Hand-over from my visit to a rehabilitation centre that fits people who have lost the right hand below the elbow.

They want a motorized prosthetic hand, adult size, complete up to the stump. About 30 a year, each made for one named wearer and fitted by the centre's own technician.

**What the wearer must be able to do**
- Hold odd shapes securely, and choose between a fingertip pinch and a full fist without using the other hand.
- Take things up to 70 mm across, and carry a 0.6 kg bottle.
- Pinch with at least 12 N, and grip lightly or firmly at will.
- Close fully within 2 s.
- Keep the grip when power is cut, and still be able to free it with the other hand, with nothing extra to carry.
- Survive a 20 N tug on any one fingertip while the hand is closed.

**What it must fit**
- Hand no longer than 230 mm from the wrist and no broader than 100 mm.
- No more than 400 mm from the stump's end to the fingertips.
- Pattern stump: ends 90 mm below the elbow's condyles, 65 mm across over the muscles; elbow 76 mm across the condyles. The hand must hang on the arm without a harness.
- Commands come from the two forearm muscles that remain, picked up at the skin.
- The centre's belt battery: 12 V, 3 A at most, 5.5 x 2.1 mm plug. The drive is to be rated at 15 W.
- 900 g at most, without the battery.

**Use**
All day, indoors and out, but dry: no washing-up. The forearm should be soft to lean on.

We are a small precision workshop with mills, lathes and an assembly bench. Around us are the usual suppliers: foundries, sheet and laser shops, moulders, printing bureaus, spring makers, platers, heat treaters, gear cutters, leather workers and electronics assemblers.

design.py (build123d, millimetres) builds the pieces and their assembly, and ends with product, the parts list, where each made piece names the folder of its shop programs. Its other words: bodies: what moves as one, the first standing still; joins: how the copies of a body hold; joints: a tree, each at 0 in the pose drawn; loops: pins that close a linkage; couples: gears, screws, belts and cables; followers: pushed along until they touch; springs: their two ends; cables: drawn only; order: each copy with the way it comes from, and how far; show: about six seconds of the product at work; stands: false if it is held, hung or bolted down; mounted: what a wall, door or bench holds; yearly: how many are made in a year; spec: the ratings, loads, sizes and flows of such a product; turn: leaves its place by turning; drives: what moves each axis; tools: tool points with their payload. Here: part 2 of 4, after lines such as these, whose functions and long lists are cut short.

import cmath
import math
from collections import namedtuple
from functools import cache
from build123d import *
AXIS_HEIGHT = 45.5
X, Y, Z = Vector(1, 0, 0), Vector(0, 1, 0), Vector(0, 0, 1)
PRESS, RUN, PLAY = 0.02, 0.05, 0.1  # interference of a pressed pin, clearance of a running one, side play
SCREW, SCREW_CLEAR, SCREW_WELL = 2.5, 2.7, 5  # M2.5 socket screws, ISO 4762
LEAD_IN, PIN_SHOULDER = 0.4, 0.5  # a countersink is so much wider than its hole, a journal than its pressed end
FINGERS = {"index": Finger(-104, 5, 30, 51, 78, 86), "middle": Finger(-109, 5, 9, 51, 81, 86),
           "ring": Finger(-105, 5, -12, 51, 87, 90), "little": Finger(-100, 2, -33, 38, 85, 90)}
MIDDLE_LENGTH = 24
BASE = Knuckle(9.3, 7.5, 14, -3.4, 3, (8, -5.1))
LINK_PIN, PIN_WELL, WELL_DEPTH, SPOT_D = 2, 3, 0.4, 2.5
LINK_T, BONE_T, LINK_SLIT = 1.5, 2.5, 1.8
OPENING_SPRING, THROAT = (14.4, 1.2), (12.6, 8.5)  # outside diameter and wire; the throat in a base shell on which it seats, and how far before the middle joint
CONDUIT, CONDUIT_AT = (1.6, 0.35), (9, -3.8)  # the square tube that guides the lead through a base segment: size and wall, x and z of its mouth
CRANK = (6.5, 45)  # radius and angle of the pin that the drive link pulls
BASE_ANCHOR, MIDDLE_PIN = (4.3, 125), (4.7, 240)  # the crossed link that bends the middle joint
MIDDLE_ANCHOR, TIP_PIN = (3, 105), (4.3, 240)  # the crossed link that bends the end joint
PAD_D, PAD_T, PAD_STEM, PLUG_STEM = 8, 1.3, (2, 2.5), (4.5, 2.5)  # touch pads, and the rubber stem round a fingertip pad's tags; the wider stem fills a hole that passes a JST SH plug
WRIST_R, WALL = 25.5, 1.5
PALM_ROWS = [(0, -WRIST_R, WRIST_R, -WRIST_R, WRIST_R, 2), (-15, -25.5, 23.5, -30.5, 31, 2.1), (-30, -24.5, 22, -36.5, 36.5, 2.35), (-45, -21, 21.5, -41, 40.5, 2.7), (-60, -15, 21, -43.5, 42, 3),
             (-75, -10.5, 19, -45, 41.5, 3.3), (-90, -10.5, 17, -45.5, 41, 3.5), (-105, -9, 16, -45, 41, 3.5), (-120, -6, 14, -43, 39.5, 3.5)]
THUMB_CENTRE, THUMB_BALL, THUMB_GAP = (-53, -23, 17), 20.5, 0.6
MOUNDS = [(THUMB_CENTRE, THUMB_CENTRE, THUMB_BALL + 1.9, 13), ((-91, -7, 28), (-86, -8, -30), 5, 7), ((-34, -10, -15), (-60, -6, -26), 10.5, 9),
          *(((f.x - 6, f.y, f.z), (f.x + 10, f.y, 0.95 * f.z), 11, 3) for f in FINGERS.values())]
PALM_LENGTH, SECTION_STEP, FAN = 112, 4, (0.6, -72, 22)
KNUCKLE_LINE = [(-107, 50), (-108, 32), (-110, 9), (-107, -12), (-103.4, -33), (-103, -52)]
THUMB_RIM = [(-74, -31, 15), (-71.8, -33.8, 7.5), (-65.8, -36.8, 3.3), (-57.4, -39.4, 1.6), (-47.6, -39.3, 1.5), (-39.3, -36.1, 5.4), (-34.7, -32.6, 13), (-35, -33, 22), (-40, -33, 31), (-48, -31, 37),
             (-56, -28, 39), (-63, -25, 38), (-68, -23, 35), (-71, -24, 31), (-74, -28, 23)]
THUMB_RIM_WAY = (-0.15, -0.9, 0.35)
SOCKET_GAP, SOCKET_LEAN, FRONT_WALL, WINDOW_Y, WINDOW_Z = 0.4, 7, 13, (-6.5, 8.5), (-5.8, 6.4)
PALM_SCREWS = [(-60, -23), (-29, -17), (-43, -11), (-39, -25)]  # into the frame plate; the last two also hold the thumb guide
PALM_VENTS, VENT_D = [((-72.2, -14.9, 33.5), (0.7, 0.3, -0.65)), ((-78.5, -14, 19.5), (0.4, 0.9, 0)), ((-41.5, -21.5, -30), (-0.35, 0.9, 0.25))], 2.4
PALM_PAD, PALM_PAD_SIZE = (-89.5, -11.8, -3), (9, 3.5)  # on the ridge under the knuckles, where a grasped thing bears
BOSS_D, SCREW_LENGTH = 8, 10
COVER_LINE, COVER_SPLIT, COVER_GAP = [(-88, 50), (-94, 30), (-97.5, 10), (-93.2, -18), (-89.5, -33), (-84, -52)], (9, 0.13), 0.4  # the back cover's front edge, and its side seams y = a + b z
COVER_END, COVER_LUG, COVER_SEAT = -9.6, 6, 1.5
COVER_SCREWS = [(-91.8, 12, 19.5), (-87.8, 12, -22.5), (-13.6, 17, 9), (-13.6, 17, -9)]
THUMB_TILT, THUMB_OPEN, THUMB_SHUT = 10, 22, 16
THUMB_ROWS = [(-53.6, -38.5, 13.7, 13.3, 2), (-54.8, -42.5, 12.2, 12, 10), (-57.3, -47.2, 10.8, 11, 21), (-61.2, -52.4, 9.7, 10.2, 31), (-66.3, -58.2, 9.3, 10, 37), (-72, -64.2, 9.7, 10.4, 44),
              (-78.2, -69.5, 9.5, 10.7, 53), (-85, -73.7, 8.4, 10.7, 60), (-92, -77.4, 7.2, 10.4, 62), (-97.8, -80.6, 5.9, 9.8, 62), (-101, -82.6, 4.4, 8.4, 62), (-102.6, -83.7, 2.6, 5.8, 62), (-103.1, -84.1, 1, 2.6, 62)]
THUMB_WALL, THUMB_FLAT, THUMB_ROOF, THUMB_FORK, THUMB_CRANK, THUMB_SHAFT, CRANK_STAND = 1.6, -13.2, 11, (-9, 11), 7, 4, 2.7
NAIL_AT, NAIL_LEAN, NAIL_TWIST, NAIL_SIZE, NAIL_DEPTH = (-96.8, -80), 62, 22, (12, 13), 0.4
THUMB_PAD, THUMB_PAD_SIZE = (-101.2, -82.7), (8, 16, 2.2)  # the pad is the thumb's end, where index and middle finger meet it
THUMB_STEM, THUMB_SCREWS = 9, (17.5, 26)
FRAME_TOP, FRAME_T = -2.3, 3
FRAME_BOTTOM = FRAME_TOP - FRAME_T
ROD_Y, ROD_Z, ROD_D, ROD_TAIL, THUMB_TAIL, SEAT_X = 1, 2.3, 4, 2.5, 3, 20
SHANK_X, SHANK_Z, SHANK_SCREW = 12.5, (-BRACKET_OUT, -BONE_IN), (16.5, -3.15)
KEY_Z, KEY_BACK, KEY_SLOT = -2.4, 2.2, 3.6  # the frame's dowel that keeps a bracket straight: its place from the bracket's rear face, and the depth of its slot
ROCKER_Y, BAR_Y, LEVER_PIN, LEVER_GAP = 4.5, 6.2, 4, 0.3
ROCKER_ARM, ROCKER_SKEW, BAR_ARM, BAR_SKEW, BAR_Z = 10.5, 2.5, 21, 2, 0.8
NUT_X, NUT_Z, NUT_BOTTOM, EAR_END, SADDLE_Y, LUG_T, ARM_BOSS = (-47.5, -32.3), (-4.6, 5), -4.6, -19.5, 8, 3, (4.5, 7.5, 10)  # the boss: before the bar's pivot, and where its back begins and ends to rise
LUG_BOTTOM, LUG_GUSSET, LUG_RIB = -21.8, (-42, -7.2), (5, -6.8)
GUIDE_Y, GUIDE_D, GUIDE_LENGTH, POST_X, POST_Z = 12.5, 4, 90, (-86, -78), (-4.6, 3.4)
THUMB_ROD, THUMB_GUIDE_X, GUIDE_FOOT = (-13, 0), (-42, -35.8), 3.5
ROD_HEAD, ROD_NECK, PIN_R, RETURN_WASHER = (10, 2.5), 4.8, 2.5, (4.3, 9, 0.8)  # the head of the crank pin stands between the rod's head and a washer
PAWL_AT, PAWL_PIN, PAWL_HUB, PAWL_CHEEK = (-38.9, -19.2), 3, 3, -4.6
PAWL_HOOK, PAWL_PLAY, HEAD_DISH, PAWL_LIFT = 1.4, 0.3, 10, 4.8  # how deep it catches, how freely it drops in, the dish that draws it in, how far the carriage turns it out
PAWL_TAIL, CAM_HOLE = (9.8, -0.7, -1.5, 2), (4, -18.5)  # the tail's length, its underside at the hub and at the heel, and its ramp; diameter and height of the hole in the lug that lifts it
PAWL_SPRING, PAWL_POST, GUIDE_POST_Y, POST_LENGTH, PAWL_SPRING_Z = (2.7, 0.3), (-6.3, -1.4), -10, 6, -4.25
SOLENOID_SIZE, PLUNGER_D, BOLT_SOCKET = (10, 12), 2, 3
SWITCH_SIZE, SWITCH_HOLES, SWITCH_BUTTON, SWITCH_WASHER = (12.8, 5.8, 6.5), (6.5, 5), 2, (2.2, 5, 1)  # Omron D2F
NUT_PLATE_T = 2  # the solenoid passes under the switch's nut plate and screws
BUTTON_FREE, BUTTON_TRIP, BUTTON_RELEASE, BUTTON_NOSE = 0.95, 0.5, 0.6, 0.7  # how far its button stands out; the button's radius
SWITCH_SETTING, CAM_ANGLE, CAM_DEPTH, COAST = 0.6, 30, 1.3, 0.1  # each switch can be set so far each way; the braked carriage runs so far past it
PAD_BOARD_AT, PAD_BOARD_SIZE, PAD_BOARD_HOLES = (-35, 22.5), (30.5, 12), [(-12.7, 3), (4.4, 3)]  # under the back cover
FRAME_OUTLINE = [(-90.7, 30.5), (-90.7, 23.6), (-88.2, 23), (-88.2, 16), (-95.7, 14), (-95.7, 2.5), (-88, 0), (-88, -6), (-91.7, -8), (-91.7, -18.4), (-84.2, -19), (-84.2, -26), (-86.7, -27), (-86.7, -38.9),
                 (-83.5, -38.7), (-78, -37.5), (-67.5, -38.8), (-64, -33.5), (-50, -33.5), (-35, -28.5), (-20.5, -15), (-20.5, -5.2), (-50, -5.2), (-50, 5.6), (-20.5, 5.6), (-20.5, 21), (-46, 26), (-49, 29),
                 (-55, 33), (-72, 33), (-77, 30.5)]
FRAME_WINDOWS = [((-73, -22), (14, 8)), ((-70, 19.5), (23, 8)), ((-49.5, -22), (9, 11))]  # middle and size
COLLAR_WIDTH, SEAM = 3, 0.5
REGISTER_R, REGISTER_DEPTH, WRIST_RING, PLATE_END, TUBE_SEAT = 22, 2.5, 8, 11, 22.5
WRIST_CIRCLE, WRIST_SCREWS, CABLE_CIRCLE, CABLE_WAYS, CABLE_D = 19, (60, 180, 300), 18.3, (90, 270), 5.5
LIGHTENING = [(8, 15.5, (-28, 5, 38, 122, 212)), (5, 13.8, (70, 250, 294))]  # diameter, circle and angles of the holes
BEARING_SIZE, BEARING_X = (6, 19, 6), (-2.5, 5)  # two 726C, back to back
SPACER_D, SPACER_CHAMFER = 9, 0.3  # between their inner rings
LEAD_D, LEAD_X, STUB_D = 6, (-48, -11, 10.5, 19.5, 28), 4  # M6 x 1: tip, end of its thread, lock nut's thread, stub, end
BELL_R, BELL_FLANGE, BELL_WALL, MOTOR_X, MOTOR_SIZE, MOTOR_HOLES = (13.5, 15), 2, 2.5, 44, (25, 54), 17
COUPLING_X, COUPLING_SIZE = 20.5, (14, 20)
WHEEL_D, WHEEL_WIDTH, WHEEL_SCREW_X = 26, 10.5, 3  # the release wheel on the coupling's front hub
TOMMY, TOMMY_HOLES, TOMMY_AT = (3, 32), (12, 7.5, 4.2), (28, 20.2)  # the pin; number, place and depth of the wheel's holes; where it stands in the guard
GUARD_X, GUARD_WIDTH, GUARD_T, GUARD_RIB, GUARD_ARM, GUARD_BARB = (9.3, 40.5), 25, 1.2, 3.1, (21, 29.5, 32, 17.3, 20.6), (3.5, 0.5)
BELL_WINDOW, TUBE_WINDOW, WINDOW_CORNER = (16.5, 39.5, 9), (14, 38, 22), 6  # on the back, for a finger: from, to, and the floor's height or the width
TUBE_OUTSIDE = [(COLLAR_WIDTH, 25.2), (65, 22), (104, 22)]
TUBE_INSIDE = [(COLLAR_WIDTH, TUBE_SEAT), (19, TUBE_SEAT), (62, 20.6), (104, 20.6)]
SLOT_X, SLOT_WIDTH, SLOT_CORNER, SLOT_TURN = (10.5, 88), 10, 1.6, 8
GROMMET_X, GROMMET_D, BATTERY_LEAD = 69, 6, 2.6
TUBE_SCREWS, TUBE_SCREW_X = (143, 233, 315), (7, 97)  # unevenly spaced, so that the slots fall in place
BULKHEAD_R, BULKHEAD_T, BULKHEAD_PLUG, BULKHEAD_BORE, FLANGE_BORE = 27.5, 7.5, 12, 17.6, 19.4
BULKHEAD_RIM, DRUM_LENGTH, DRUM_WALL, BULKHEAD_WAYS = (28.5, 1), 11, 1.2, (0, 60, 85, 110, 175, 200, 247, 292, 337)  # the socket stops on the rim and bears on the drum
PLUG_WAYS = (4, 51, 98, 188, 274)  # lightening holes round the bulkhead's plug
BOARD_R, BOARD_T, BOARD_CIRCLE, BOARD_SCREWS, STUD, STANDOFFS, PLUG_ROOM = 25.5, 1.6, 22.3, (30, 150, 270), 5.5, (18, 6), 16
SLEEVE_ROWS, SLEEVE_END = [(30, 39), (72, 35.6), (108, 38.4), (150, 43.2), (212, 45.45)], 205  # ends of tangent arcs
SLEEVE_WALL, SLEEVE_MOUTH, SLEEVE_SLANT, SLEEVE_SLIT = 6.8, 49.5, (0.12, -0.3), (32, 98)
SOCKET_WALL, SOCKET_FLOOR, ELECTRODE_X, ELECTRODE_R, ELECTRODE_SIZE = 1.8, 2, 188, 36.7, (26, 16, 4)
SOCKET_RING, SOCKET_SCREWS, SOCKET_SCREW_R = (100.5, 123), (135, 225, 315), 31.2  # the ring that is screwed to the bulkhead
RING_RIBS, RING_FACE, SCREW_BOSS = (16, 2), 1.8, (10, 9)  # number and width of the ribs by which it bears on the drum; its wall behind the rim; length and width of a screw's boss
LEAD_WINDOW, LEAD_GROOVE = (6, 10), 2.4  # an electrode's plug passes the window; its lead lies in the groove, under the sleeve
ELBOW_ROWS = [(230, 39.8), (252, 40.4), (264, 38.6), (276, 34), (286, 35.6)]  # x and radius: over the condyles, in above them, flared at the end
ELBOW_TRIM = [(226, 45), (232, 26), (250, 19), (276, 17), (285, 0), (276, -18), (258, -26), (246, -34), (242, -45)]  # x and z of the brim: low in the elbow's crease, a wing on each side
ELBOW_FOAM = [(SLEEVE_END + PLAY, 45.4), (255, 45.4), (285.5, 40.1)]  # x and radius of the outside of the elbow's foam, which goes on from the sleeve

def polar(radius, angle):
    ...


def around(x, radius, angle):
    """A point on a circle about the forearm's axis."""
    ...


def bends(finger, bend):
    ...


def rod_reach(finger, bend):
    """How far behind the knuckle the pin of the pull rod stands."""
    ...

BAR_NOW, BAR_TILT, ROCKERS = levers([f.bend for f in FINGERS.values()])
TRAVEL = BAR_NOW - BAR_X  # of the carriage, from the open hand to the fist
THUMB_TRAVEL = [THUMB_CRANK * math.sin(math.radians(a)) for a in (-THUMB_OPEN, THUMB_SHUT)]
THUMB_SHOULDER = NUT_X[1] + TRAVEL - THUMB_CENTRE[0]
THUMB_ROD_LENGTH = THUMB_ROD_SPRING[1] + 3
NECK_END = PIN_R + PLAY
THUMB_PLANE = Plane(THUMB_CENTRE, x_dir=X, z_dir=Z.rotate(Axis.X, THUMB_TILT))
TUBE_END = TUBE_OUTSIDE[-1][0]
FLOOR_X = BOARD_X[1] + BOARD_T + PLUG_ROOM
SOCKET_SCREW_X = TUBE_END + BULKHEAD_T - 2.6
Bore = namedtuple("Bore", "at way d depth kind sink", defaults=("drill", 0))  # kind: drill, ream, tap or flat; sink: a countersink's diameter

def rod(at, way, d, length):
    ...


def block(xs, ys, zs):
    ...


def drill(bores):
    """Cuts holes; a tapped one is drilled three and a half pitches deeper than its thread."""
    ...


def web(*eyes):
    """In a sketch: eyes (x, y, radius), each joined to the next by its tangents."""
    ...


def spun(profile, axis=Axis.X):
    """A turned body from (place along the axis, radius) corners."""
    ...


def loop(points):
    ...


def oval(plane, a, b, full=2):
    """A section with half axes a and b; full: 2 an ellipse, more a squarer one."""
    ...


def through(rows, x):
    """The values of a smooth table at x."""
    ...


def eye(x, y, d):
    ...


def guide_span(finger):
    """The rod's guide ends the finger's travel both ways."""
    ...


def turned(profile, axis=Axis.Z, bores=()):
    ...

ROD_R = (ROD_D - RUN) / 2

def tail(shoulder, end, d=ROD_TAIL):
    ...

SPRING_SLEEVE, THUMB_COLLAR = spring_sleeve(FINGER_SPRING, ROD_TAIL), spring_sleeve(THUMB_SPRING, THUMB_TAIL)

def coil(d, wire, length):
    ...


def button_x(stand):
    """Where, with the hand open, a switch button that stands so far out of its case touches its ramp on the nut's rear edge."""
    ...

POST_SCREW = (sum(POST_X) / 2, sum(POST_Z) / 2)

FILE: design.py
POST_HOLES = [Bore((POST_X[1], GUIDE_Y, 0), -X, GUIDE_D + RUN, 9.5, "ream", GUIDE_D + 0.8), Bore((POST_SCREW[0], FRAME_TOP, POST_SCREW[1]), Y, SCREW, 6, "tap")]


def make_guide_post():
    with BuildPart() as post:
        add(block(POST_X, (FRAME_TOP, GUIDE_Y + 3), POST_Z))
        drill(POST_HOLES)
    return post.part


BRACKET_SCREWS = [(f.x + SHANK_SCREW[0], f.z + SHANK_SCREW[1]) for f in FINGERS.values()]
# x and z of each switch's face, and the way to its back: the nut presses one in the fist, and lets the other go in the open hand
SWITCH_PLACES = [(button_x(BUTTON_TRIP) + TRAVEL - SWITCH_BUTTON, NUT_Z[0] - PLAY, -1), (button_x(BUTTON_RELEASE) + SWITCH_BUTTON, NUT_Z[1] + PLAY, 1)]
SWITCH_SCREWS = [(x + end * SWITCH_HOLES[0] / 2, z + side * SWITCH_HOLES[1]) for x, z, side in SWITCH_PLACES for end in (1, -1)]
PAD_BOARD_SCREWS = [(PAD_BOARD_AT[0] + x, PAD_BOARD_AT[1] - y) for x, y in PAD_BOARD_HOLES]
BRACKET_KEYS = [(f.x + guide_span(f)[1] - KEY_BACK, f.z + KEY_Z) for f in FINGERS.values()]


def plate_holes(places, d, kind="drill"):
    return [Bore((x, z, FRAME_T), -Z, d, FRAME_T + 1, kind) for x, z in places]


FRAME_HOLES = [*plate_holes([*BRACKET_SCREWS, POST_SCREW, *((THUMB_CENTRE[0], z) for z in THUMB_SCREWS)], SCREW_CLEAR), *plate_holes(PALM_SCREWS, SCREW, "tap"),
               *plate_holes(BRACKET_KEYS, LINK_PIN - PRESS, "ream"), *plate_holes(SWITCH_SCREWS, 2 + 2 * SWITCH_SETTING), *plate_holes(PAD_BOARD_SCREWS, 2, "tap")]
NUT_PLATE_HOLES = plate_holes([(side * SWITCH_HOLES[0] / 2, 0) for side in (1, -1)], 2, "tap")


def make_frame_plate():
    with BuildPart() as plate:
        with BuildSketch() as outline:
            Polygon(*FRAME_OUTLINE, align=None)
            fillet(outline.vertices(), 1)
            for middle, size in FRAME_WINDOWS:
                with Locations(middle):
                    RectangleRounded(*size, 2.5, mode=Mode.SUBTRACT)
        extrude(amount=FRAME_T, dir=Z)
        drill(FRAME_HOLES)
    return plate.part


def make_switch_nut_plate():
    """Lies under the frame's wide holes, so that its switch can be set from above"""
    with BuildPart() as plate:
        with BuildSketch():
            SlotCenterToCenter(SWITCH_HOLES[0], 5)
        extrude(amount=NUT_PLATE_T)
        drill(NUT_PLATE_HOLES)
    return plate.part


CHEEK_FACE, PAWL_POST_X = THUMB_ROD[1] - BONE_T / 2 - PLAY, PAWL_AT[0] + PAWL_POST[0]
THUMB_GUIDE_HOLES = [Bore((THUMB_GUIDE_X[1], *THUMB_ROD), -X, ROD_D, 8, "ream"), *(Bore((x, FRAME_BOTTOM, z), -Y, SCREW_CLEAR, 5) for x, z in PALM_SCREWS[2:]),
                     Bore((*PAWL_AT, CHEEK_FACE), -Z, PAWL_PIN - PRESS, 5, "ream"), Bore((THUMB_GUIDE_X[0], GUIDE_POST_Y, PAWL_SPRING_Z), X, LINK_PIN - PRESS, 8, "ream")]
GUIDE_STEP, GUIDE_BOTTOM = (LUG_GUSSET[1] - 0.9, NUT_Z[0] - 0.6), PAWL_AT[1] + PAWL_HUB + 0.2


def thumb_guide_blank():
    """A rib runs round the palm's boss, and a cheek hangs below for the pawl."""
    (x0, z0), (x1, z1), (front, rear), side = *PALM_SCREWS[2:], THUMB_GUIDE_X, NUT_Z[0] - 2
    with BuildPart() as guide:
        with BuildSketch(Plane.XZ.offset(-FRAME_BOTTOM)):
            web((x1, z1, 3.5), (x0 + 1.5, z0, 5), ((front + rear) / 2, side, (rear - front) / 2))
        extrude(amount=GUIDE_FOOT)
        with BuildSketch(Plane.XZ.offset(-FRAME_BOTTOM)):
            Polygon((front, THUMB_ROD[1] + 3), (front, side), (front + 0.8, side), (rear - 2.5, side - 2.9), (rear - 2.5, z0 - 1), (rear, z0 - 1), (rear, THUMB_ROD[1] + 3), align=None)
        extrude(amount=FRAME_BOTTOM - GUIDE_BOTTOM)
        add(block(THUMB_GUIDE_X, (PAWL_AT[1] - PAWL_HUB, GUIDE_BOTTOM), (PAWL_CHEEK, CHEEK_FACE)))
        add(block((-50, -30), (GUIDE_STEP[0], 0), (GUIDE_STEP[1], 6)), mode=Mode.SUBTRACT)
    return guide.part


def make_thumb_guide():
    with BuildPart() as guide:
        add(thumb_guide_blank())
        drill(THUMB_GUIDE_HOLES)
    return guide.part


HEAD_R, ROD_FRONT = ROD_HEAD[0] / 2, -PIN_R - ROD_HEAD[1]
DISH_R = HEAD_R - 0.25
THUMB_ROD_PROFILE = [(ROD_FRONT + DISH_R * math.tan(math.radians(HEAD_DISH)), 0), (ROD_FRONT, DISH_R), (ROD_FRONT, HEAD_R), (-PIN_R, HEAD_R), (-PIN_R, ROD_NECK / 2), (NECK_END, ROD_NECK / 2), (NECK_END, ROD_R), *tail(THUMB_SHOULDER, THUMB_ROD_LENGTH, THUMB_TAIL)]
THUMB_BUSH = [(-6, (THUMB_SHAFT + RUN) / 2), (-6, 2.7), (-5.7, 3 + PRESS / 2), (0, 3 + PRESS / 2), (0, 4), (0.8, 4), (0.8, (THUMB_SHAFT + RUN) / 2)]


def make_thumb_rod():
    """Its neck holds the washer off the head, so that the gap is lowered over the crank pin with the thumb on its open stop"""
    return turned(THUMB_ROD_PROFILE, Axis.X)


HOOK_X, HOOK_Y = THUMB_CENTRE[0] + ROD_FRONT + THUMB_TRAVEL[1] - PAWL_PLAY - PAWL_AT[0], THUMB_ROD[0] - HEAD_R - PAWL_AT[1]
PAWL_DROP = math.degrees(PAWL_HOOK / -HOOK_X)
PAWL_HOLES = [eye(0, 0, PAWL_PIN + PIN_SHOULDER + PLAY), eye(*PAWL_POST, LINK_PIN - PRESS)]


def make_thumb_pawl():
    """In a pinch its hook drops in before the rod's head and holds the thumb on its stop, so that neither spring nor latch carries the pinch; in a fist it only rides on the head.
    As the hand opens, the carriage's lug runs under its tail and lifts it out"""
    (length, under, heel, ramp), shank, undercut = PAWL_TAIL, HOOK_Y - PAWL_HOOK, PAWL_HOOK * math.tan(math.radians(HEAD_DISH - PAWL_DROP))
    with BuildPart() as pawl:
        with BuildSketch():
            Polygon((HOOK_X, HOOK_Y), (HOOK_X - 3.4, HOOK_Y), (HOOK_X - 3.4, -2), (HOOK_X - 1.5, -3.6), (-5, -3.6), (0, -PAWL_HUB + 0.2), (0, under), (length - ramp, heel), (length, heel + ramp),
                    (length, HOOK_Y), (-5, HOOK_Y), (-12, shank), (HOOK_X - undercut, shank), align=None)
            Circle(PAWL_HUB)
        extrude(amount=BONE_T)
        drill(PAWL_HOLES)
    return pawl.part


def make_thumb_collar():
    return turned(THUMB_COLLAR)


def make_thumb_bush():
    return turned(THUMB_BUSH)


STEM_SPAN = (THUMB_FORK[0] + 0.9, THUMB_FORK[1] - 0.9)
THUMB_BRACKET_HOLES = [Bore((0, 0, STEM_SPAN[1]), -Z, 6, 20, "ream"),
                       *(Bore(THUMB_PLANE.to_local_coords(Vector(THUMB_CENTRE[0], FRAME_BOTTOM, z)), -Y.rotate(Axis.X, -THUMB_TILT), SCREW, 6, "tap") for z in THUMB_SCREWS)]


def make_thumb_bracket():
    """Hangs under the frame and reaches into the thumb's root; its Z is the thumb's axis"""
    top = lambda z: (FRAME_BOTTOM - THUMB_CENTRE[1] + z * math.sin(math.radians(THUMB_TILT))) / math.cos(math.radians(THUMB_TILT))
    with BuildPart() as piece:
        with BuildSketch(Plane.YZ):
            Polygon((-THUMB_STEM / 2, STEM_SPAN[0]), *((top(z), z) for z in STEM_SPAN), (-THUMB_STEM / 2, STEM_SPAN[1]), align=None)
        extrude(amount=THUMB_STEM / 2, both=True)
        drill(THUMB_BRACKET_HOLES)
    return piece.part


# ---- Thumb

def leaning(x, y, lean):
    return Plane((x, y, THUMB_CENTRE[2]), x_dir=X.rotate(Axis.Z, -lean), z_dir=-Y.rotate(Axis.Z, -lean))


@cache
def thumb_body(depth=0):
    """The ball at the root flows into the neck; depth: how far under the skin."""
    x, y, z = THUMB_CENTRE
    ball = THUMB_BALL - depth
    root = [oval(leaning(x, y - ball * s, 0), ball * c, ball * c) for c, s in (polar(1, a) for a in range(-60, 40, 12))]
    return Solid.make_loft(root + [oval(leaning(x, y, lean), a - depth, b - depth, 2 + max(lean - 30, 0) / 70) for x, y, a, b, lean in THUMB_ROWS if a > 2.5 * depth + 0.5])


THUMB_END = leaning(*THUMB_PAD, NAIL_LEAN)


def thumb_skin():
    with BuildPart() as skin:
        add(thumb_body())
        add(rod(THUMB_END.origin, THUMB_END.z_dir, 24, 5), mode=Mode.SUBTRACT)
        add([THUMB_PLANE.location * b for b in (block((-30, 30), (THUMB_ROOF, 30), (-30, 30)), block((-30, 30), (-16, 30), (-30, THUMB_FLAT)))], mode=Mode.SUBTRACT)
    return skin.part


def thumb_room():
    """The hollow, with the window whose edges stop the thumb on its bracket."""
    half = THUMB_STEM / 2
    edges = [[Vector(side * half, y, THUMB_FORK[0]).rotate(Axis.Z, turn) for y in (0, 20)] for side, turn in ((1, -THUMB_OPEN), (-1, THUMB_SHUT))]
    window = Solid.extrude(Face(Wire.make_polygon(edges[0] + edges[1][::-1])), Z * (THUMB_FORK[1] - THUMB_FORK[0]))
    with BuildPart() as room:
        add(thumb_body(THUMB_WALL))
        walls = [block((-30, 30), (THUMB_ROOF - 2, 30), (-30, 30)), block((-30, 30), (-16, 30), (-30, THUMB_FLAT + 2)), rod((0, 0, THUMB_FORK[1]), Z, 9, 12),
                 rod((0, 0, THUMB_FORK[0]), -Z, 9, 5), block((-4.5, 4.5), (0, THUMB_ROOF), (THUMB_FLAT, THUMB_FORK[0]))]
        add([THUMB_PLANE.location * w for w in walls], mode=Mode.SUBTRACT)
        add(THUMB_PLANE.location * window)
    return room.part


NAIL_AXIS = leaning(*NAIL_AT, NAIL_LEAN)
NAIL_PLANE = Plane(NAIL_AXIS.origin, x_dir=NAIL_AXIS.z_dir, z_dir=NAIL_AXIS.x_dir + Z * math.tan(math.radians(NAIL_TWIST)))


def thumb_nail():
    """The shallow bed that outlines the nail."""
    with BuildPart() as bed:
        with BuildSketch(NAIL_PLANE.offset(2)):
            RectangleRounded(*NAIL_SIZE, 5)
        extrude(amount=10)
        add(thumb_body(NAIL_DEPTH), mode=Mode.SUBTRACT)
    return bed.part


THUMB_HOLES = [Bore(THUMB_PLANE.from_local_coords((0, 0, THUMB_FLAT)), THUMB_PLANE.z_dir, THUMB_SHAFT - PRESS, 30, "ream"),
               Bore(THUMB_PLANE.from_local_coords((0, THUMB_CRANK, THUMB_FLAT)), THUMB_PLANE.z_dir, THUMB_SHAFT - PRESS, 6, "ream"), Bore(THUMB_END.origin, -THUMB_END.z_dir, PLUG_STEM[0], 6)]


def make_thumb():
    with BuildPart() as thumb:
        add(thumb_skin())
        add(thumb_room(), mode=Mode.SUBTRACT)
        add(thumb_nail(), mode=Mode.SUBTRACT)
        drill(THUMB_HOLES)
    return thumb.part


# ---- Palm

def over_skin(point, row):
    """How far a point lies outside the palm: the section at its x, blended with the mounds."""
    y0, y1, z0, z1, n = row
    a, b = (y1 - y0) / 2, (z1 - z0) / 2
    u, v = abs(point[1] - y0 - a) / a + 1e-9, abs(point[2] - z0 - b) / b + 1e-9
    q = (u ** n + v ** n) ** (1 / n)
    height = (q - 1) / math.hypot((u / q) ** (n - 1) / a, (v / q) ** (n - 1) / b)
    for start, end, radius, blend in MOUNDS:
        if min(start[0], end[0]) - radius - 2 * blend < point[0] < max(start[0], end[0]) + radius + 2 * blend:
            way = [e - s for s, e in zip(start, end)]
            t = min(max(sum((p - s) * w for p, s, w in zip(point, start, way)) / (sum(w * w for w in way) or 1), 0), 1)
            mound = math.dist(point, [s + t * w for s, w in zip(start, way)]) - radius
            height = min(height, mound) - max(1.5 * blend - abs(height - mound), 0) ** 3 / (13.5 * blend ** 2)
    return height


def palm_section(x, depth):
    """The sections fan out round the front of the thumb's mound."""
    swell, lean = math.exp(-((x - THUMB_CENTRE[0] + 3) / 26) ** 2), round(FAN[0] * math.exp(-((x - FAN[1]) / FAN[2]) ** 2), 3)
    y, z, outline = -x / 30 - 7 * swell, 9 * swell, []
    for c, s in (polar(1, 7.5 * k) for k in range(48)):
        c *= 1 - (1 - 0.7 * swell) * min(-x / 150, 0.6)
        inside, outside = 0, 80
        for _ in range(16):
            r = (inside + outside) / 2
            point = (x + lean * (y + r * c + 5), y + r * c, z + r * s)
            inside, outside = (r, outside) if over_skin(point, through(PALM_ROWS, point[0])) < -depth else (inside, r)
        outline.append(point)
    return loop(outline)


@cache
def palm_body(depth=0):
    first, last = (WRIST_RING, PALM_LENGTH - 8) if depth else (0, PALM_LENGTH)
    return Solid.make_loft([palm_section(-x, depth) for x in range(first, last + 1, SECTION_STEP)])


def beyond(line, x):
    """All between a line across the hand and the plane at x."""
    curve = Edge.make_spline([(a, -60, b) for a, b in line])
    back = Wire.make_polygon([curve @ 1, (x, -60, line[-1][1]), (x, -60, line[0][1]), curve @ 0], close=False)
    return Solid.extrude(Face(Wire([curve, *back.edges()])), Y * 120)


def cover_zone(gap=0):
    split = Plane((0, COVER_SPLIT[0] + gap, 0), z_dir=(0, 1, -COVER_SPLIT[1]))
    return beyond([(x + gap, z) for x, z in COVER_LINE], COVER_END - gap).split(split)


@cache
def palm_skin():
    with BuildPart() as skin:
        add(palm_body())
        add(beyond(KNUCKLE_LINE, -130), mode=Mode.SUBTRACT)
    return skin.part


def finger_socket(f):
    """What a base segment sweeps, and the window for its bracket."""
    r, lean = BASE.ball + SOCKET_GAP, math.radians(SOCKET_LEAN)
    with BuildPart() as socket:
        with BuildSketch():
            Polygon((-20, r), (-20, -20), *((r / math.cos(lean) - y * math.tan(lean), y) for y in (-20, r)), align=None)
        extrude(amount=r, both=True)
        fillet([edge for edge in socket.edges() if min(edge.center().X, edge.center().Y) > -19], r - 0.1)
        add(block((0, FRONT_WALL + 4), [y - f.y for y in WINDOW_Y], WINDOW_Z))
    return Pos(f.x, f.y, f.z) * socket.part


def thumb_opening():
    """A cone from the middle of the thumb's ball through the rim of its socket."""
    centre, way = Vector(THUMB_CENTRE), Vector(THUMB_RIM_WAY).normalized()
    rays = [Vector(p) - centre for p in THUMB_RIM]
    return Solid.make_loft([loop([centre + ray * (depth / ray.dot(way)) for ray in rays]) for depth in (4, 26)], True)


def boss_top(x, z):
    return FRAME_BOTTOM - GUIDE_FOOT * ((x, z) in PALM_SCREWS[2:])


def cover_lugs():
    """The front ones stand on the knuckle wall, the rear ones hang from the wrist's ring."""
    with BuildPart() as lugs:
        for x, y, z in COVER_SCREWS:
            reach, depth = (7, 5) if x > THUMB_CENTRE[0] else (-3, 10)
            with BuildSketch(Plane.XZ.offset(-y)):
                with Locations((x + reach / 2, z)):
                    SlotCenterToCenter(abs(reach), COVER_LUG)
            extrude(amount=depth)
            if reach > 0:
                add(block((0.2 - WRIST_RING, -4.5), (y - 1, y + 4.8), (z - 2, z + 2)))
    return lugs.part


def palm_hollow():
    """The room, the finger sockets, the thumb's socket and the opening at the wrist."""
    index, lanes = FINGERS["index"], [52, *(f.z - ROCKER_ARM for f in list(FINGERS.values())[:3]), -52]
    with BuildPart() as room:
        add(palm_body(WALL))
        add([block((-130, f.x + FRONT_WALL - PLAY), (-40, 40), (low, high)) for f, high, low in zip(FINGERS.values(), lanes, lanes[1:])], mode=Mode.SUBTRACT)
        add(rod((2, 0, 0), -X, 2 * REGISTER_R - 1, WRIST_RING + 3))
        add([finger_socket(f) for f in FINGERS.values()])
        add(rod((index.x - 4, index.y - 19, index.z), Z, 26.6, 20))  # blunts the feather edge beside the index finger
        add([rod((x, boss_top(x, z), z), -Y, BOSS_D, 22) for x, z in BRACKET_SCREWS + PALM_SCREWS], mode=Mode.SUBTRACT)
        add([rod(around(-REGISTER_DEPTH - 0.3, WRIST_CIRCLE, a), -X, BOSS_D + 0.4, WRIST_RING - 1.3) for a in WRIST_SCREWS], mode=Mode.SUBTRACT)
        add(rod(Vector(PALM_PAD) + Y * 2, -Y, PALM_PAD_SIZE[0] + 3, 4), mode=Mode.SUBTRACT)
        add(Solid.make_sphere(THUMB_BALL + THUMB_GAP, Plane(THUMB_CENTRE, z_dir=THUMB_RIM_WAY)))
        add(thumb_opening())
    return room.part


PALM_SCREW_SEATS = [(x, FRAME_TOP + 4 - SCREW_LENGTH, z) for x, z in BRACKET_SCREWS] + [(x, FRAME_TOP - SCREW_LENGTH, z) for x, z in PALM_SCREWS]
REGISTER = Bore((0, 0, 0), -X, 2 * REGISTER_R, REGISTER_DEPTH + 0.3, "flat")
WRIST_HOLES = [Bore(around(-REGISTER.depth, WRIST_CIRCLE, a), -X, 3, 7.5, "tap") for a in WRIST_SCREWS]
PALM_WELLS = [Bore((x, -26, z), Y, SCREW_WELL, y + 26, "flat") for x, y, z in PALM_SCREW_SEATS] + [Bore(Vector(PALM_PAD) - Y * 4, Y, PALM_PAD_SIZE[0] + 0.2, 4, "flat")]
PALM_THROUGH = [Bore((x, y, z), Y, SCREW_CLEAR, FRAME_BOTTOM + 0.5 - y) for x, y, z in PALM_SCREW_SEATS] + [Bore(PALM_PAD, Y, *PLUG_STEM)]
PALM_JIG_HOLES = [*(Bore(p, -Y, SCREW, 6, "tap") for p in COVER_SCREWS), *(Bore(at, way, VENT_D, 7) for at, way in PALM_VENTS),
                  *(Bore((f.x, f.y, f.z + side * 13), Z * -side, BASE.pivot, 4) for f, side in ((FINGERS["index"], 1), (FINGERS["little"], -1)))]


def make_palm_shell():
    with BuildPart() as shell:
        add(palm_skin())
        add(cover_zone(), mode=Mode.SUBTRACT)
        add(palm_hollow(), mode=Mode.SUBTRACT)
        add(cover_lugs())
        drill([REGISTER, *WRIST_HOLES, *PALM_WELLS, *PALM_THROUGH, *PALM_JIG_HOLES])
    return shell.part


def cover_skin():
    with BuildPart() as skin:
        add(palm_body() & cover_zone(COVER_GAP))
        drill([Bore(Vector(p) + Y * COVER_SEAT, Y, SCREW_WELL, 9) for p in COVER_SCREWS])
    return skin.part


def cover_room():
    with BuildPart() as room:
        add(palm_body(WALL))
        add([rod(p, Y, SCREW_WELL + 2.4, 9) for p in COVER_SCREWS], mode=Mode.SUBTRACT)
    return room.part


COVER_HOLES = [Bore(Vector(p) + Y * COVER_SEAT, -Y, SCREW_CLEAR, COVER_SEAT + 0.5) for p in COVER_SCREWS]


def make_back_cover():
    with BuildPart() as cover:
        add(cover_skin())
        add(cover_room(), mode=Mode.SUBTRACT)
        drill(COVER_HOLES)
    return cover.part


# ---- Wrist and forearm

BEARING_R, SHOULDER_R = (BEARING_SIZE[1] - PRESS / 2) / 2, 8

PLATE_OUTSIDE = [(-REGISTER_DEPTH, REGISTER_R - 0.5), (0.5 - REGISTER_DEPTH, REGISTER_R - RUN / 2), (0, REGISTER_R - RUN / 2), (0, WRIST_R - 1), (SEAM, WRIST_R - 1), (SEAM, WRIST_R - 0.1),
                 (COLLAR_WIDTH, TUBE_OUTSIDE[0][1]), (COLLAR_WIDTH, TUBE_SEAT - RUN / 2), (PLATE_END - 0.5, TUBE_SEAT - RUN / 2), (PLATE_END, TUBE_SEAT - 0.5), (PLATE_END, BELL_R[0] - RUN / 2),
                 (PLATE_END + 1.2, BELL_R[0] - RUN / 2), (PLATE_END + 1.5, BELL_R[0] - 0.3)]
PLATE_INSIDE = [(-REGISTER_DEPTH, BEARING_R + 0.3), (0.3 - REGISTER_DEPTH, BEARING_R), (BEARING_X[0] + BEARING_SIZE[2], BEARING_R), (BEARING_X[0] + BEARING_SIZE[2], SHOULDER_R),
                (BEARING_X[1], SHOULDER_R), (BEARING_X[1], BEARING_R), (PLATE_END + 1.2, BEARING_R), (PLATE_END + 1.5, BEARING_R + 0.3)]


def radial(x, radius, angles, d, depth, kind="drill", sink=0):
    return [Bore(around(x, radius, a), -around(0, 1, a), d, depth, kind, sink) for a in angles]


def flange_holes(x, depth):
    return [*(Bore(around(x, WRIST_CIRCLE, a), X, 3.4, depth) for a in WRIST_SCREWS), *(Bore(around(x, CABLE_CIRCLE, a), X, CABLE_D, depth) for a in CABLE_WAYS)]


PLATE_HOLES = [*flange_holes(-REGISTER_DEPTH, 16), Bore((-REGISTER_DEPTH, GUIDE_Y, 0), X, GUIDE_D - PRESS, 16, "ream"),
               *(Bore(around(-REGISTER_DEPTH, circle, a), X, d, 16) for d, circle, angles in LIGHTENING for a in angles),
               *radial(TUBE_SCREW_X[0], TUBE_SEAT, TUBE_SCREWS, SCREW, 5, "tap")]


def make_wrist_collar():
    """Its painted rim shows between palm and tube; it holds the screw's bearings."""
    return turned(PLATE_OUTSIDE + PLATE_INSIDE[::-1], Axis.X, PLATE_HOLES)


LEAD_SCREW = [(LEAD_X[0], 0), (LEAD_X[0], LEAD_D / 2 - 0.6), (LEAD_X[0] + 0.6, LEAD_D / 2), (BEARING_X[0] - 2, LEAD_D / 2), (BEARING_X[0] - 2, 4), (BEARING_X[0], 4), (BEARING_X[0], LEAD_D / 2),
              (LEAD_X[3] - 0.6, LEAD_D / 2), (LEAD_X[3], LEAD_D / 2 - 0.6), (LEAD_X[3], STUB_D / 2), (LEAD_X[4] - 0.3, STUB_D / 2), (LEAD_X[4], STUB_D / 2 - 0.3), (LEAD_X[4], 0)]


def make_lead_screw():
    return turned(LEAD_SCREW, Axis.X)


SPACER_X, SPACER_BORE = BEARING_X[0] + BEARING_SIZE[2], LEAD_D + PLAY
SPACER_WIDTH = BEARING_X[1] - SPACER_X
BEARING_SPACER = [(0, SPACER_BORE / 2 + SPACER_CHAMFER), (0, SPACER_D / 2), (SPACER_WIDTH, SPACER_D / 2), (SPACER_WIDTH, SPACER_BORE / 2 + SPACER_CHAMFER),
                  (SPACER_WIDTH - SPACER_CHAMFER, SPACER_BORE / 2), (SPACER_CHAMFER, SPACER_BORE / 2)]


def make_bearing_spacer():
    """Takes the lock nut's clamp from one inner ring to the other. Its faces set the preload: they are ground 0 to 0.01 wider than the shoulder of its own wrist collar"""
    return turned(BEARING_SPACER)


BELL_OUTSIDE = [(PLATE_END, TUBE_SEAT - 0.3), (PLATE_END + BELL_FLANGE, TUBE_SEAT - 0.3), (PLATE_END + BELL_FLANGE, BELL_R[1]), (MOTOR_X - 0.5, BELL_R[1]), (MOTOR_X, BELL_R[1] - 0.5)]
BELL_INSIDE = [(PLATE_END, BELL_R[0] + 0.3), (PLATE_END + 0.3, BELL_R[0]), (MOTOR_X - BELL_WALL, BELL_R[0]), (MOTOR_X - BELL_WALL, 3.5 + RUN), (MOTOR_X, 3.5 + RUN)]
MOTOR_SCREWS = [around(MOTOR_X - BELL_WALL, MOTOR_HOLES / 2, a) for a in (90, 270)]
BELL_HOLES = [*flange_holes(PLATE_END, 3), *(Bore(p, X, 3.4, 4, sink=6.8) for p in MOTOR_SCREWS)]


def make_motor_bell():
    """The release wheel stands out of its window, through which the coupling is also tightened"""
    with BuildPart() as bell:
        add(spun(BELL_OUTSIDE + BELL_INSIDE[::-1]))
        add(block(BELL_WINDOW[:2], (BELL_WINDOW[2], 20), (-20, 20)), mode=Mode.SUBTRACT)
        drill(BELL_HOLES)
    return bell.part


WHEEL_BORE = (COUPLING_SIZE[0] + RUN) / 2
WHEEL = [(WHEEL_WIDTH, WHEEL_BORE), (WHEEL_WIDTH, WHEEL_D / 2 - 0.4), (WHEEL_WIDTH - 0.4, WHEEL_D / 2), (0, WHEEL_D / 2), (0, WHEEL_BORE)]
WHEEL_HOLES = [*radial(WHEEL_SCREW_X, WHEEL_D / 2, [180], 3, 7.5, "tap"), *radial(TOMMY_HOLES[1], WHEEL_D / 2, range(15, 360, 360 // TOMMY_HOLES[0]), TOMMY[0] + PLAY, TOMMY_HOLES[2])]


def make_release_wheel():
    """When the supply fails, the guard's pin turns it by its holes, which lie 30 degrees apart in a window of 47: one turn slackens a grip, and a finger rolls the knurl on from there"""
    return turned(WHEEL, Axis.X, WHEEL_HOLES)


def tube_radius(x):
    (x0, r0), (x1, r1) = TUBE_OUTSIDE[:2]
    return max(r0 + (r1 - r0) * (x - x0) / (x1 - x0), r1)


TUBE_HOLES = radial(TUBE_SCREW_X[0], tube_radius(TUBE_SCREW_X[0]) - PLAY, [a - SLOT_TURN for a in TUBE_SCREWS], SCREW_CLEAR, 3.5, sink=5.6)
TUBE_HOLES += radial(TUBE_SCREW_X[1], tube_radius(TUBE_SCREW_X[1]), [a - SLOT_TURN for a in TUBE_SCREWS], 3.1, 3.5)
TUBE_HOLES += radial(GROMMET_X, tube_radius(GROMMET_X), [270 - SLOT_TURN], GROMMET_D, 3.5)


def make_wrist_tube():
    with BuildPart() as tube:
        add(spun(TUBE_OUTSIDE + TUBE_INSIDE[::-1]))
        for plane, both in ((Plane.XY, False), (Plane.XZ, True)):
            with BuildSketch(plane):
                with Locations((sum(SLOT_X) / 2, 0)):
                    RectangleRounded(SLOT_X[1] - SLOT_X[0], SLOT_WIDTH, SLOT_CORNER)
            extrude(amount=WRIST_R + 1, both=both, mode=Mode.SUBTRACT)
        with BuildSketch(Plane.XZ):
            with Locations((sum(TUBE_WINDOW[:2]) / 2, 0)):
                RectangleRounded(TUBE_WINDOW[1] - TUBE_WINDOW[0], TUBE_WINDOW[2], WINDOW_CORNER)
        extrude(amount=-WRIST_R - 1, mode=Mode.SUBTRACT)
        drill(TUBE_HOLES)
    return tube.part


def make_release_guard():
    """Shuts the window over the release wheel, and snaps in under the tube's wall. Taken off, it is the handle of the tommy pin: 8 N on it free the tightest grip"""
    (front, rear), (tip, root, heel, low, high), (barb, catch), side = GUARD_X, GUARD_ARM, GUARD_BARB, TUBE_WINDOW[2] / 2 - 0.15
    band = lambda inner, outer: spun([(front, tube_radius(front) + inner), (front, tube_radius(front) + outer), (rear, tube_radius(rear) + outer), (rear, tube_radius(rear) + inner)])
    with BuildPart() as rim:
        with BuildSketch(Plane.XZ):
            with Locations((sum(TUBE_WINDOW[:2]) / 2, 0)):
                for inset, mode in ((0.15, Mode.ADD), (1.05, Mode.SUBTRACT)):
                    RectangleRounded(TUBE_WINDOW[1] - TUBE_WINDOW[0] - 2 * inset, TUBE_WINDOW[2] - 2 * inset, WINDOW_CORNER - inset, mode=mode)
        extrude(amount=-30)
        add(band(-1.7, 0.5), mode=Mode.INTERSECT)
        add(block((tip - 0.8, root), (0, 30), (-15, 15)), mode=Mode.SUBTRACT)
    with BuildPart() as guard:
        with BuildSketch(Plane.XZ):
            with Locations(((front + rear) / 2, 0)):
                RectangleRounded(rear - front, GUARD_WIDTH, WINDOW_CORNER - 1)
        extrude(amount=-30)
        add(band(PLAY, PLAY + GUARD_T), mode=Mode.INTERSECT)
        add([*rim.solids(), block((TOMMY_AT[0], rear), (TOMMY_AT[1] - GUARD_RIB, tube_radius(rear) + 0.9), (-GUARD_RIB, GUARD_RIB))])
        for way in (1, -1):
            add(block((tip, heel), (low, high), sorted((way * side, way * (side - GUARD_T)))))
            hook = [(low, side - 0.5), (low, side), (low + 1.2, side + 0.15 + catch), (low + 1.6, side + 0.15 + catch), (low + 2, side), (low + 2, side - 0.5)]
            add(Solid.extrude(Face(Wire.make_polygon([(tip, y, way * z) for y, z in hook])), X * barb))
        drill([Bore((rear, TOMMY_AT[1], 0), -X, TOMMY[0] + PLAY, rear - TOMMY_AT[0])])
    return guard.part


PLUG_R = TUBE_INSIDE[-1][1] - RUN / 2
PLUG_X, FLANGE_END, RIM_END = TUBE_END - BULKHEAD_PLUG, TUBE_END + BULKHEAD_T, TUBE_END + BULKHEAD_RIM[1]
DRUM_END = FLANGE_END + DRUM_LENGTH
BULKHEAD_OUTSIDE = [(PLUG_X, PLUG_R - 0.5), (PLUG_X + 0.5, PLUG_R), (TUBE_END, PLUG_R), (TUBE_END, BULKHEAD_RIM[0]), (RIM_END, BULKHEAD_RIM[0]), (RIM_END, BULKHEAD_R), (DRUM_END - 0.5, BULKHEAD_R),
                    (DRUM_END, BULKHEAD_R - 0.5)]
BULKHEAD_INSIDE = [(PLUG_X, BULKHEAD_BORE), (TUBE_END, BULKHEAD_BORE), (TUBE_END + FLANGE_BORE - BULKHEAD_BORE, FLANGE_BORE), (FLANGE_END, FLANGE_BORE), (FLANGE_END, BULKHEAD_R - DRUM_WALL),
                   (DRUM_END, BULKHEAD_R - DRUM_WALL)]
BULKHEAD_HOLES = [*radial(TUBE_SCREW_X[1], PLUG_R, TUBE_SCREWS, 3, 4.5, "tap"), *(Bore(around(FLANGE_END, BOARD_CIRCLE, a), -X, 3, BULKHEAD_T + 1.2, "tap") for a in BOARD_SCREWS),
                  *radial(SOCKET_SCREW_X, BULKHEAD_R, SOCKET_SCREWS, 3, 11.5, "tap"), *(Bore(around(FLANGE_END, 23.3, a), -X, 5.5, BULKHEAD_T + 1) for a in BULKHEAD_WAYS),
                  *radial(TUBE_END - BULKHEAD_PLUG / 2, PLUG_R, PLUG_WAYS, 8, 6)]


def make_bulkhead():
    return turned(BULKHEAD_OUTSIDE + BULKHEAD_INSIDE[::-1], Axis.X, BULKHEAD_HOLES)


def forearm(depth, first, last):
    """The forearm's form from x = first to last, so far under the sleeve's skin."""
    points = [(x, r - depth) for x, r in SLEEVE_ROWS]
    with BuildPart() as form:
        with BuildSketch():
            with BuildLine():
                arc = ThreePointArc(*points[:3])
                for point in points[3:]:
                    arc = TangentArc(arc @ 1, point, tangent=arc % 1)
                Polyline(points[-1], (points[-1][0], 0), (points[0][0], 0), points[0])
            make_face()
            with Locations((first, 0)):
                Rectangle(last - first, 60, align=Align.MIN, mode=Mode.INTERSECT)
        revolve(axis=Axis.X)
    return form.part


def sleeve_openings():
    """The slanted mouth, and the slit underneath through which the battery lead leaves."""
    with BuildPart() as openings:
        with BuildSketch(Plane((SLEEVE_MOUTH, 0, 0), z_dir=(1, *SLEEVE_SLANT))):
            Circle(50)
        extrude(amount=-45)
        with BuildSketch(Plane.XY.offset(-20)):
            with Locations((SLEEVE_SLIT[1] - 40, 0)):
                RectangleRounded(80, SLEEVE_SLIT[0], 10)
        extrude(amount=-30)
    return openings.part


def sleeve_blank():
    first, last = SLEEVE_ROWS[0][0] + 2, SLEEVE_END
    with BuildPart() as sleeve:
        add(forearm(0, first, last))
        add([forearm(SLEEVE_WALL, first - 1, last + 1), sleeve_openings()], mode=Mode.SUBTRACT)
    return sleeve.part


SLEEVE_HOLES = radial(SOCKET_SCREW_X, SOCKET_SCREW_R + SLEEVE_WALL + 1, SOCKET_SCREWS, 7, SLEEVE_WALL + 3)  # for the socket's screws


def make_forearm_sleeve():
    with BuildPart() as sleeve:
        add(sleeve_blank())
        drill(SLEEVE_HOLES)
    return sleeve.part


def elbow(depth=0):
    """The socket's end beyond the sleeve, so far under its outside."""
    rows = [(x, r - depth) for x, r in [(SLEEVE_END, forearm(SLEEVE_WALL + PLAY, SLEEVE_END - 1, SLEEVE_END).bounding_box().max.Y), *ELBOW_ROWS]]
    with BuildPart() as form:
        with BuildSketch():
            with BuildLine():
                Spline(*rows)
                Polyline(rows[-1], (rows[-1][0], 0), (SLEEVE_END, 0), rows[0])
            make_face()
        revolve(axis=Axis.X)
    return form.part


def past_brim():
    """All that the brim cuts from the socket and from its foam."""
    with BuildPart() as past:
        with BuildSketch(Plane.XZ):
            with BuildLine():
                Spline(*ELBOW_TRIM)
                Polyline(ELBOW_TRIM[-1], (ELBOW_TRIM[-1][0], -50), (300, -50), (300, 50), (ELBOW_TRIM[0][0], 50), ELBOW_TRIM[0])
            make_face()
        extrude(amount=50, both=True)
    return past.part


def elbow_cover(side):
    """Half of the foam over the socket's end; side: -1 toward the palm side, 1 toward the back. In one piece it would not pass the swell at the condyles"""
    with BuildPart() as cover:
        add(spun([(ELBOW_FOAM[0][0], 0), *ELBOW_FOAM, (ELBOW_FOAM[-1][0], 0)]))
        add([elbow(-PLAY), past_brim(), block((200, 290), sorted((0, -side * 50)), (-50, 50))], mode=Mode.SUBTRACT)
    return cover.part


def make_inner_elbow_cover():
    return elbow_cover(-1)


def make_outer_elbow_cover():
    return elbow_cover(1)


WINDOW_X = FLOOR_X - LEAD_WINDOW[0] / 2 - 1


def make_stump_socket():
    """The rigid socket under the sleeve. Its two wings spring over the elbow's condyles and hang it on the arm; it has a chamber for the boards and two beds for the electrodes"""
    depth, (length, width, height) = SLEEVE_WALL + PLAY, ELECTRODE_SIZE
    rear = ELECTRODE_X + length / 2
    both = lambda xs, low, half: [block(xs, sorted((side * low, side * 50)), (-half, half)) for side in (1, -1)]
    ribs = [rib - forearm(depth + LEAD_GROOVE + 1.5, FLOOR_X, rear) for rib in both((FLOOR_X + 1, ELECTRODE_X), 20, LEAD_GROOVE / 2 + 1.5)]
    grooves = [groove - forearm(depth + LEAD_GROOVE, WINDOW_X - 1, rear) for groove in both((WINDOW_X, ELECTRODE_X), 20, LEAD_GROOVE / 2)]
    beds = both((ELECTRODE_X - length / 2 - 2, rear + 2), ELECTRODE_R - height + 1, 20)
    spoke = lambda end, width, angle: block((RIM_END, end), (-40, -20), (-width / 2, width / 2)).rotate(Axis.X, -angle)
    spokes = [*(spoke(SOCKET_RING[1], RING_RIBS[1], 360 * k / RING_RIBS[0]) for k in range(RING_RIBS[0])), *(spoke(RIM_END + SCREW_BOSS[0], SCREW_BOSS[1], a) for a in SOCKET_SCREWS)]
    with BuildPart() as socket:
        add([forearm(depth, SOCKET_RING[0], SLEEVE_END), elbow()])
        add([forearm(depth + SOCKET_WALL, FLOOR_X + SOCKET_FLOOR, SLEEVE_END).cut(*beds, *ribs), elbow(SOCKET_WALL)], mode=Mode.SUBTRACT)
        add(forearm(depth + SOCKET_WALL, RIM_END + RING_FACE, FLOOR_X).cut(*spokes), mode=Mode.SUBTRACT)
        add([rod((end, 0, 0), -X, 2 * r + 0.3, 30) for end, r in ((SOCKET_RING[1] + 1, BULKHEAD_R), (RIM_END, BULKHEAD_RIM[0]))], mode=Mode.SUBTRACT)
        add([*grooves, *both((WINDOW_X - LEAD_WINDOW[0] / 2, WINDOW_X + LEAD_WINDOW[0] / 2), 20, LEAD_WINDOW[1] / 2)], mode=Mode.SUBTRACT)
        with BuildSketch(Plane.XZ):
            with Locations((ELECTRODE_X, 0)):
                RectangleRounded(length + 0.3, width + 0.3, 4.15)
        extrude(amount=50, both=True, mode=Mode.SUBTRACT)
        add(past_brim(), mode=Mode.SUBTRACT)
        drill(radial(SOCKET_SCREW_X, SOCKET_SCREW_R, SOCKET_SCREWS, 3.4, 6, sink=6.8))
    return socket.part


BOARD_HOLES = [polar(BOARD_CIRCLE, a) for a in BOARD_SCREWS]
BOARD_NOTCH = (polar(BOARD_R, 90), 4)


def board():
    with BuildPart() as piece:
        with BuildSketch():
            Circle(BOARD_R)
            with Locations(*BOARD_HOLES):
                Circle(1.6, mode=Mode.SUBTRACT)
            with Locations(BOARD_NOTCH[0]):
                Circle(BOARD_NOTCH[1], mode=Mode.SUBTRACT)
        extrude(amount=BOARD_T)
    return piece.part


def make_control_board():
    return board()


def make_amplifier_board():
    return board()


def make_pad_board():
    """Every pad's lead plugs into it; its underside is bare and lies on the frame"""
    with BuildPart() as piece:
        with BuildSketch():
            Rectangle(*PAD_BOARD_SIZE)
            with Locations(*PAD_BOARD_HOLES):
                Circle(1.1, mode=Mode.SUBTRACT)
        extrude(amount=BOARD_T)
    return piece.part


# ---- Bought parts

def dowel(d, length):
    c = d / 10
    return turned([(0, 0), (0, d / 2 - c), (c, d / 2), (length - c, d / 2), (length, d / 2 - c), (length, 0)])


def screw(d, length, sunk=False):
    """ISO 4762, or ISO 10642 if sunk."""
    head = {2: 3.8, 2.5: 4.5, 3: 5.5}[d]
    top = [(-0.62 * d, d / 2), (0, 1.12 * d), (0, 0)] if sunk else [(0, d / 2), (0, head / 2), (0.9 * d, head / 2), (d, head / 2 - 0.1 * d), (d, 0)]
    with BuildPart() as piece:
        add(spun([(-length, 0), (-length, 0.38 * d), (0.12 * d - length, d / 2), *top], Axis.Z))
        with BuildSketch(Plane.XY.offset(0 if sunk else d)):
            RegularPolygon(0.3 * d if sunk else 0.4 * d, 6, major_radius=False)
        extrude(amount=-0.45 * d, mode=Mode.SUBTRACT)
    return piece.part


def set_screw(d, length):
    """ISO 4026."""
    with BuildPart() as piece:
        add(spun([(-length, 0), (-length, 0.38 * d), (0.12 * d - length, d / 2), (0, d / 2), (0, 0)], Axis.Z))
        with BuildSketch():
            RegularPolygon(d / 4, 6, major_radius=False)
        extrude(amount=-0.65 * d, mode=Mode.SUBTRACT)
    return piece.part


def nut(d, flats, height, collar=0):
    with BuildPart() as piece:
        with BuildSketch():
            RegularPolygon(flats / 2, 6, major_radius=False)
        extrude(amount=height)
        add(spun([(0, 0), (0, flats / 2), (0.6, flats / 2 + 1), (height - 0.6, flats / 2 + 1), (height, flats / 2), (height, 0)], Axis.Z), mode=Mode.INTERSECT)
        if collar:
            add(rod((0, 0, height), Z, flats - 0.6, collar))
        add(rod((0, 0, 0), Z, d, height + collar), mode=Mode.SUBTRACT)
    return piece.part


def ring(inside, outside, length):
    return coil(outside, (outside - inside) / 2, length)


def standoff(length):
    with BuildPart() as piece:
        with BuildSketch():
            RegularPolygon(2.5, 6, major_radius=False)
        extrude(amount=length)
        add(rod((0, 0, 0), -Z, 3, STUD))
        add(rod((0, 0, length), -Z, 3, 4.5), mode=Mode.SUBTRACT)
    return piece.part


def make_gear_motor():
    d, length = MOTOR_SIZE
    with BuildPart() as motor:
        add(spun([(-2.5, 2.05), (-2.5, 3.5), (0, 3.5), (0, d / 2), (21, d / 2), (21, d / 2 - 0.3), (length - 2, d / 2 - 0.3), (length - 2, 3), (length, 3), (length, 0), (6, 0), (6, 2.05)]))
        add([block((length - 2, length + 1), (y - 0.25, y + 0.25), (-1, 1)) for y in (-8.5, 8.5)])
        add([rod((0, p.Y, p.Z), X, 3, 5) for p in MOTOR_SCREWS], mode=Mode.SUBTRACT)
    return motor.part


def make_motor_shaft():
    return turned([(-12, 0), (-12, 1.7), (-11.7, 2), (5.9, 2), (5.9, 0)], Axis.X)


def make_jaw_coupling():
    d, length = COUPLING_SIZE
    return turned([(0, STUB_D / 2), (0, d / 2), (7, d / 2), (7, d / 2 - 0.4), (length - 7, d / 2 - 0.4), (length - 7, d / 2), (length, d / 2), (length, 2)], Axis.X)


def make_latch_solenoid():
    d, length = SOLENOID_SIZE
    return turned([(0, PLUNGER_D / 2 + 0.03), (0, d / 2), (length - 0.5, d / 2), (length, d / 2 - 0.5), (length, 0), (8, 0), (8, PLUNGER_D / 2 + 0.03)])


def make_latch_plunger():
    tip = -PLAY - BOLT_SOCKET
    return turned([(tip, 0), (tip, PLUNGER_D / 2 - 0.2), (tip + 0.2, PLUNGER_D / 2), (7.95, PLUNGER_D / 2), (7.95, 0)])


def conduit_length(finger):
    return finger.length - THROAT[1] - CONDUIT_AT[0]


def conduit(finger):
    size, wall = CONDUIT
    with BuildPart() as tube:
        with BuildSketch(Plane.YZ):
            Rectangle(size, size)
            Rectangle(size - 2 * wall, size - 2 * wall, mode=Mode.SUBTRACT)
        extrude(amount=conduit_length(finger))
    return tube.part


def make_limit_switch():
    """Omron D2F; its button looks along -Z."""
    length, width, height = SWITCH_SIZE
    with BuildPart() as case:
        Box(length, width, height, align=(Align.CENTER, Align.MIN, Align.MIN))
        add([block((x - 0.45, x + 0.45), (width / 2 - 0.2, width / 2 + 0.2), (height, height + 3.5)) for x in (-5.08, 0, 5.08)])
        add([rod((end * SWITCH_HOLES[0] / 2, 0, SWITCH_HOLES[1]), Y, 2.1, width) for end in (1, -1)], mode=Mode.SUBTRACT)
        add(rod((SWITCH_BUTTON, width / 2, 0), Z, 1.66, 3), mode=Mode.SUBTRACT)
    return case.part


def make_switch_button():
    with BuildPart() as button:
        Cylinder(BUTTON_NOSE + PLAY, 2.8, align=(Align.CENTER, Align.CENTER, Align.MIN))
        fillet(button.edges().sort_by(Axis.Z)[0], BUTTON_NOSE)
    return button.part


def touch_pad(width, length, height, stem=PLUG_STEM):
    with BuildPart() as pad:
        with BuildSketch():
            Circle(width / 2) if length == width else SlotOverall(length, width, rotation=90)
        extrude(amount=height)
        fillet(pad.edges().group_by(Axis.Z)[-1], 0.6 * height)
        add(rod((0, 0, 0), -Z, stem[0] - RUN, stem[1]))
    return pad.part


def make_electrode():
    length, width, height = ELECTRODE_SIZE
    with BuildPart() as electrode:
        with BuildSketch():
            RectangleRounded(length, width, 4)
        extrude(amount=height - 1)
        with BuildSketch(Plane.XY.offset(height - 1)):
            with GridLocations(8.5, 0, 3, 1):
                SlotOverall(12, 4, rotation=90)
        extrude(amount=1)
    return electrode.part


def make_grommet():
    """Its flange lies on z = 0; its lip snaps in under the tube's wall."""
    bore, neck = BATTERY_LEAD / 2, GROMMET_D / 2 - 0.02
    return turned([(1.2, bore), (1.2, neck + 1), (0, neck + 1.5), (0, neck), (-2, neck), (-2, neck + 0.6), (-3.2, neck - 0.3), (-3.2, bore)])


def make_battery_socket():
    return turned([(0, 0), (0, 2.2), (9, 3.2), (9, 5), (32, 5), (32, 2.8), (23, 2.8), (23, 0)])


# ---- Where the copies stand

HAND = Pos(0, 0, AXIS_HEIGHT)


def at(point, way=Z):
    """A place in the hand, with the piece's Z along way."""
    return HAND * Plane(point, z_dir=way).location if way != Z else HAND * Pos(point)


def inward(x, radius, angle):
    """The place of a screw that points at the forearm's axis."""
    return at(around(x, radius, angle), around(0, 1, angle))


def world(point):
    return [round(v, 4) for v in (HAND * Pos(point)).position]


def spot(place, *point):
    """A point of a placed piece."""
    return [round(v, 4) for v in (place * Pos(*point)).position]


def between(a, b, z):
    """The place of a link from pin a to pin b."""
    return Pos(a[0], a[1], a[2] + z) * Rot(0, 0, math.degrees(math.atan2(b[1] - a[1], b[0] - a[0])))


def flat(x, y, z, tilt=0, side=1):
    """The place of a flat lever with its top face at y; side -1 turns it over."""
    return HAND * Plane((x, y, z), x_dir=X.rotate(Axis.Y, -tilt), z_dir=-Y * side).location


Pose = namedtuple("Pose", "root base middle tip rod anchor middle_pin tip_anchor tip_pin crank")


def posed(f):
    first, second, third = bends(f, f.bend)
    root = at((f.x, f.y, f.z))
    base = root * Rot(0, 0, 180 + first)
    middle = base * Pos(f.length, 0, 0) * Rot(0, 0, second)
    tip = middle * Pos(MIDDLE_LENGTH, 0, 0) * Rot(0, 0, third)
    return Pose(root, base, middle, tip, at((f.x + rod_reach(f, first), ROD_Y, f.z + ROD_Z)), spot(root * Rot(0, 0, 180), *polar(*BASE_ANCHOR), 0), spot(middle, *polar(*MIDDLE_PIN), 0),
                spot(base * Pos(f.length, 0, 0), *polar(*MIDDLE_ANCHOR), 0), spot(tip, *polar(*TIP_PIN), 0), spot(base, *polar(*CRANK), 0))


POSES = [posed(f) for f in FINGERS.values()]
CARRIAGE = at((TRAVEL, 0, 0))
THUMB_AXIS = HAND * THUMB_PLANE.location
THUMB_SLIDE = at((THUMB_CENTRE[0], *THUMB_ROD))
ROCKER_PLACES = [flat(x, ROCKER_Y + LINK_T * (side > 0), z, tilt, side) for (x, z, tilt), side in zip(ROCKERS, (1, -1))]
OPENING_SEATS = [p.base * Pos(f.length - THROAT[1], 0, 0) for p, f in zip(POSES, FINGERS.values())]
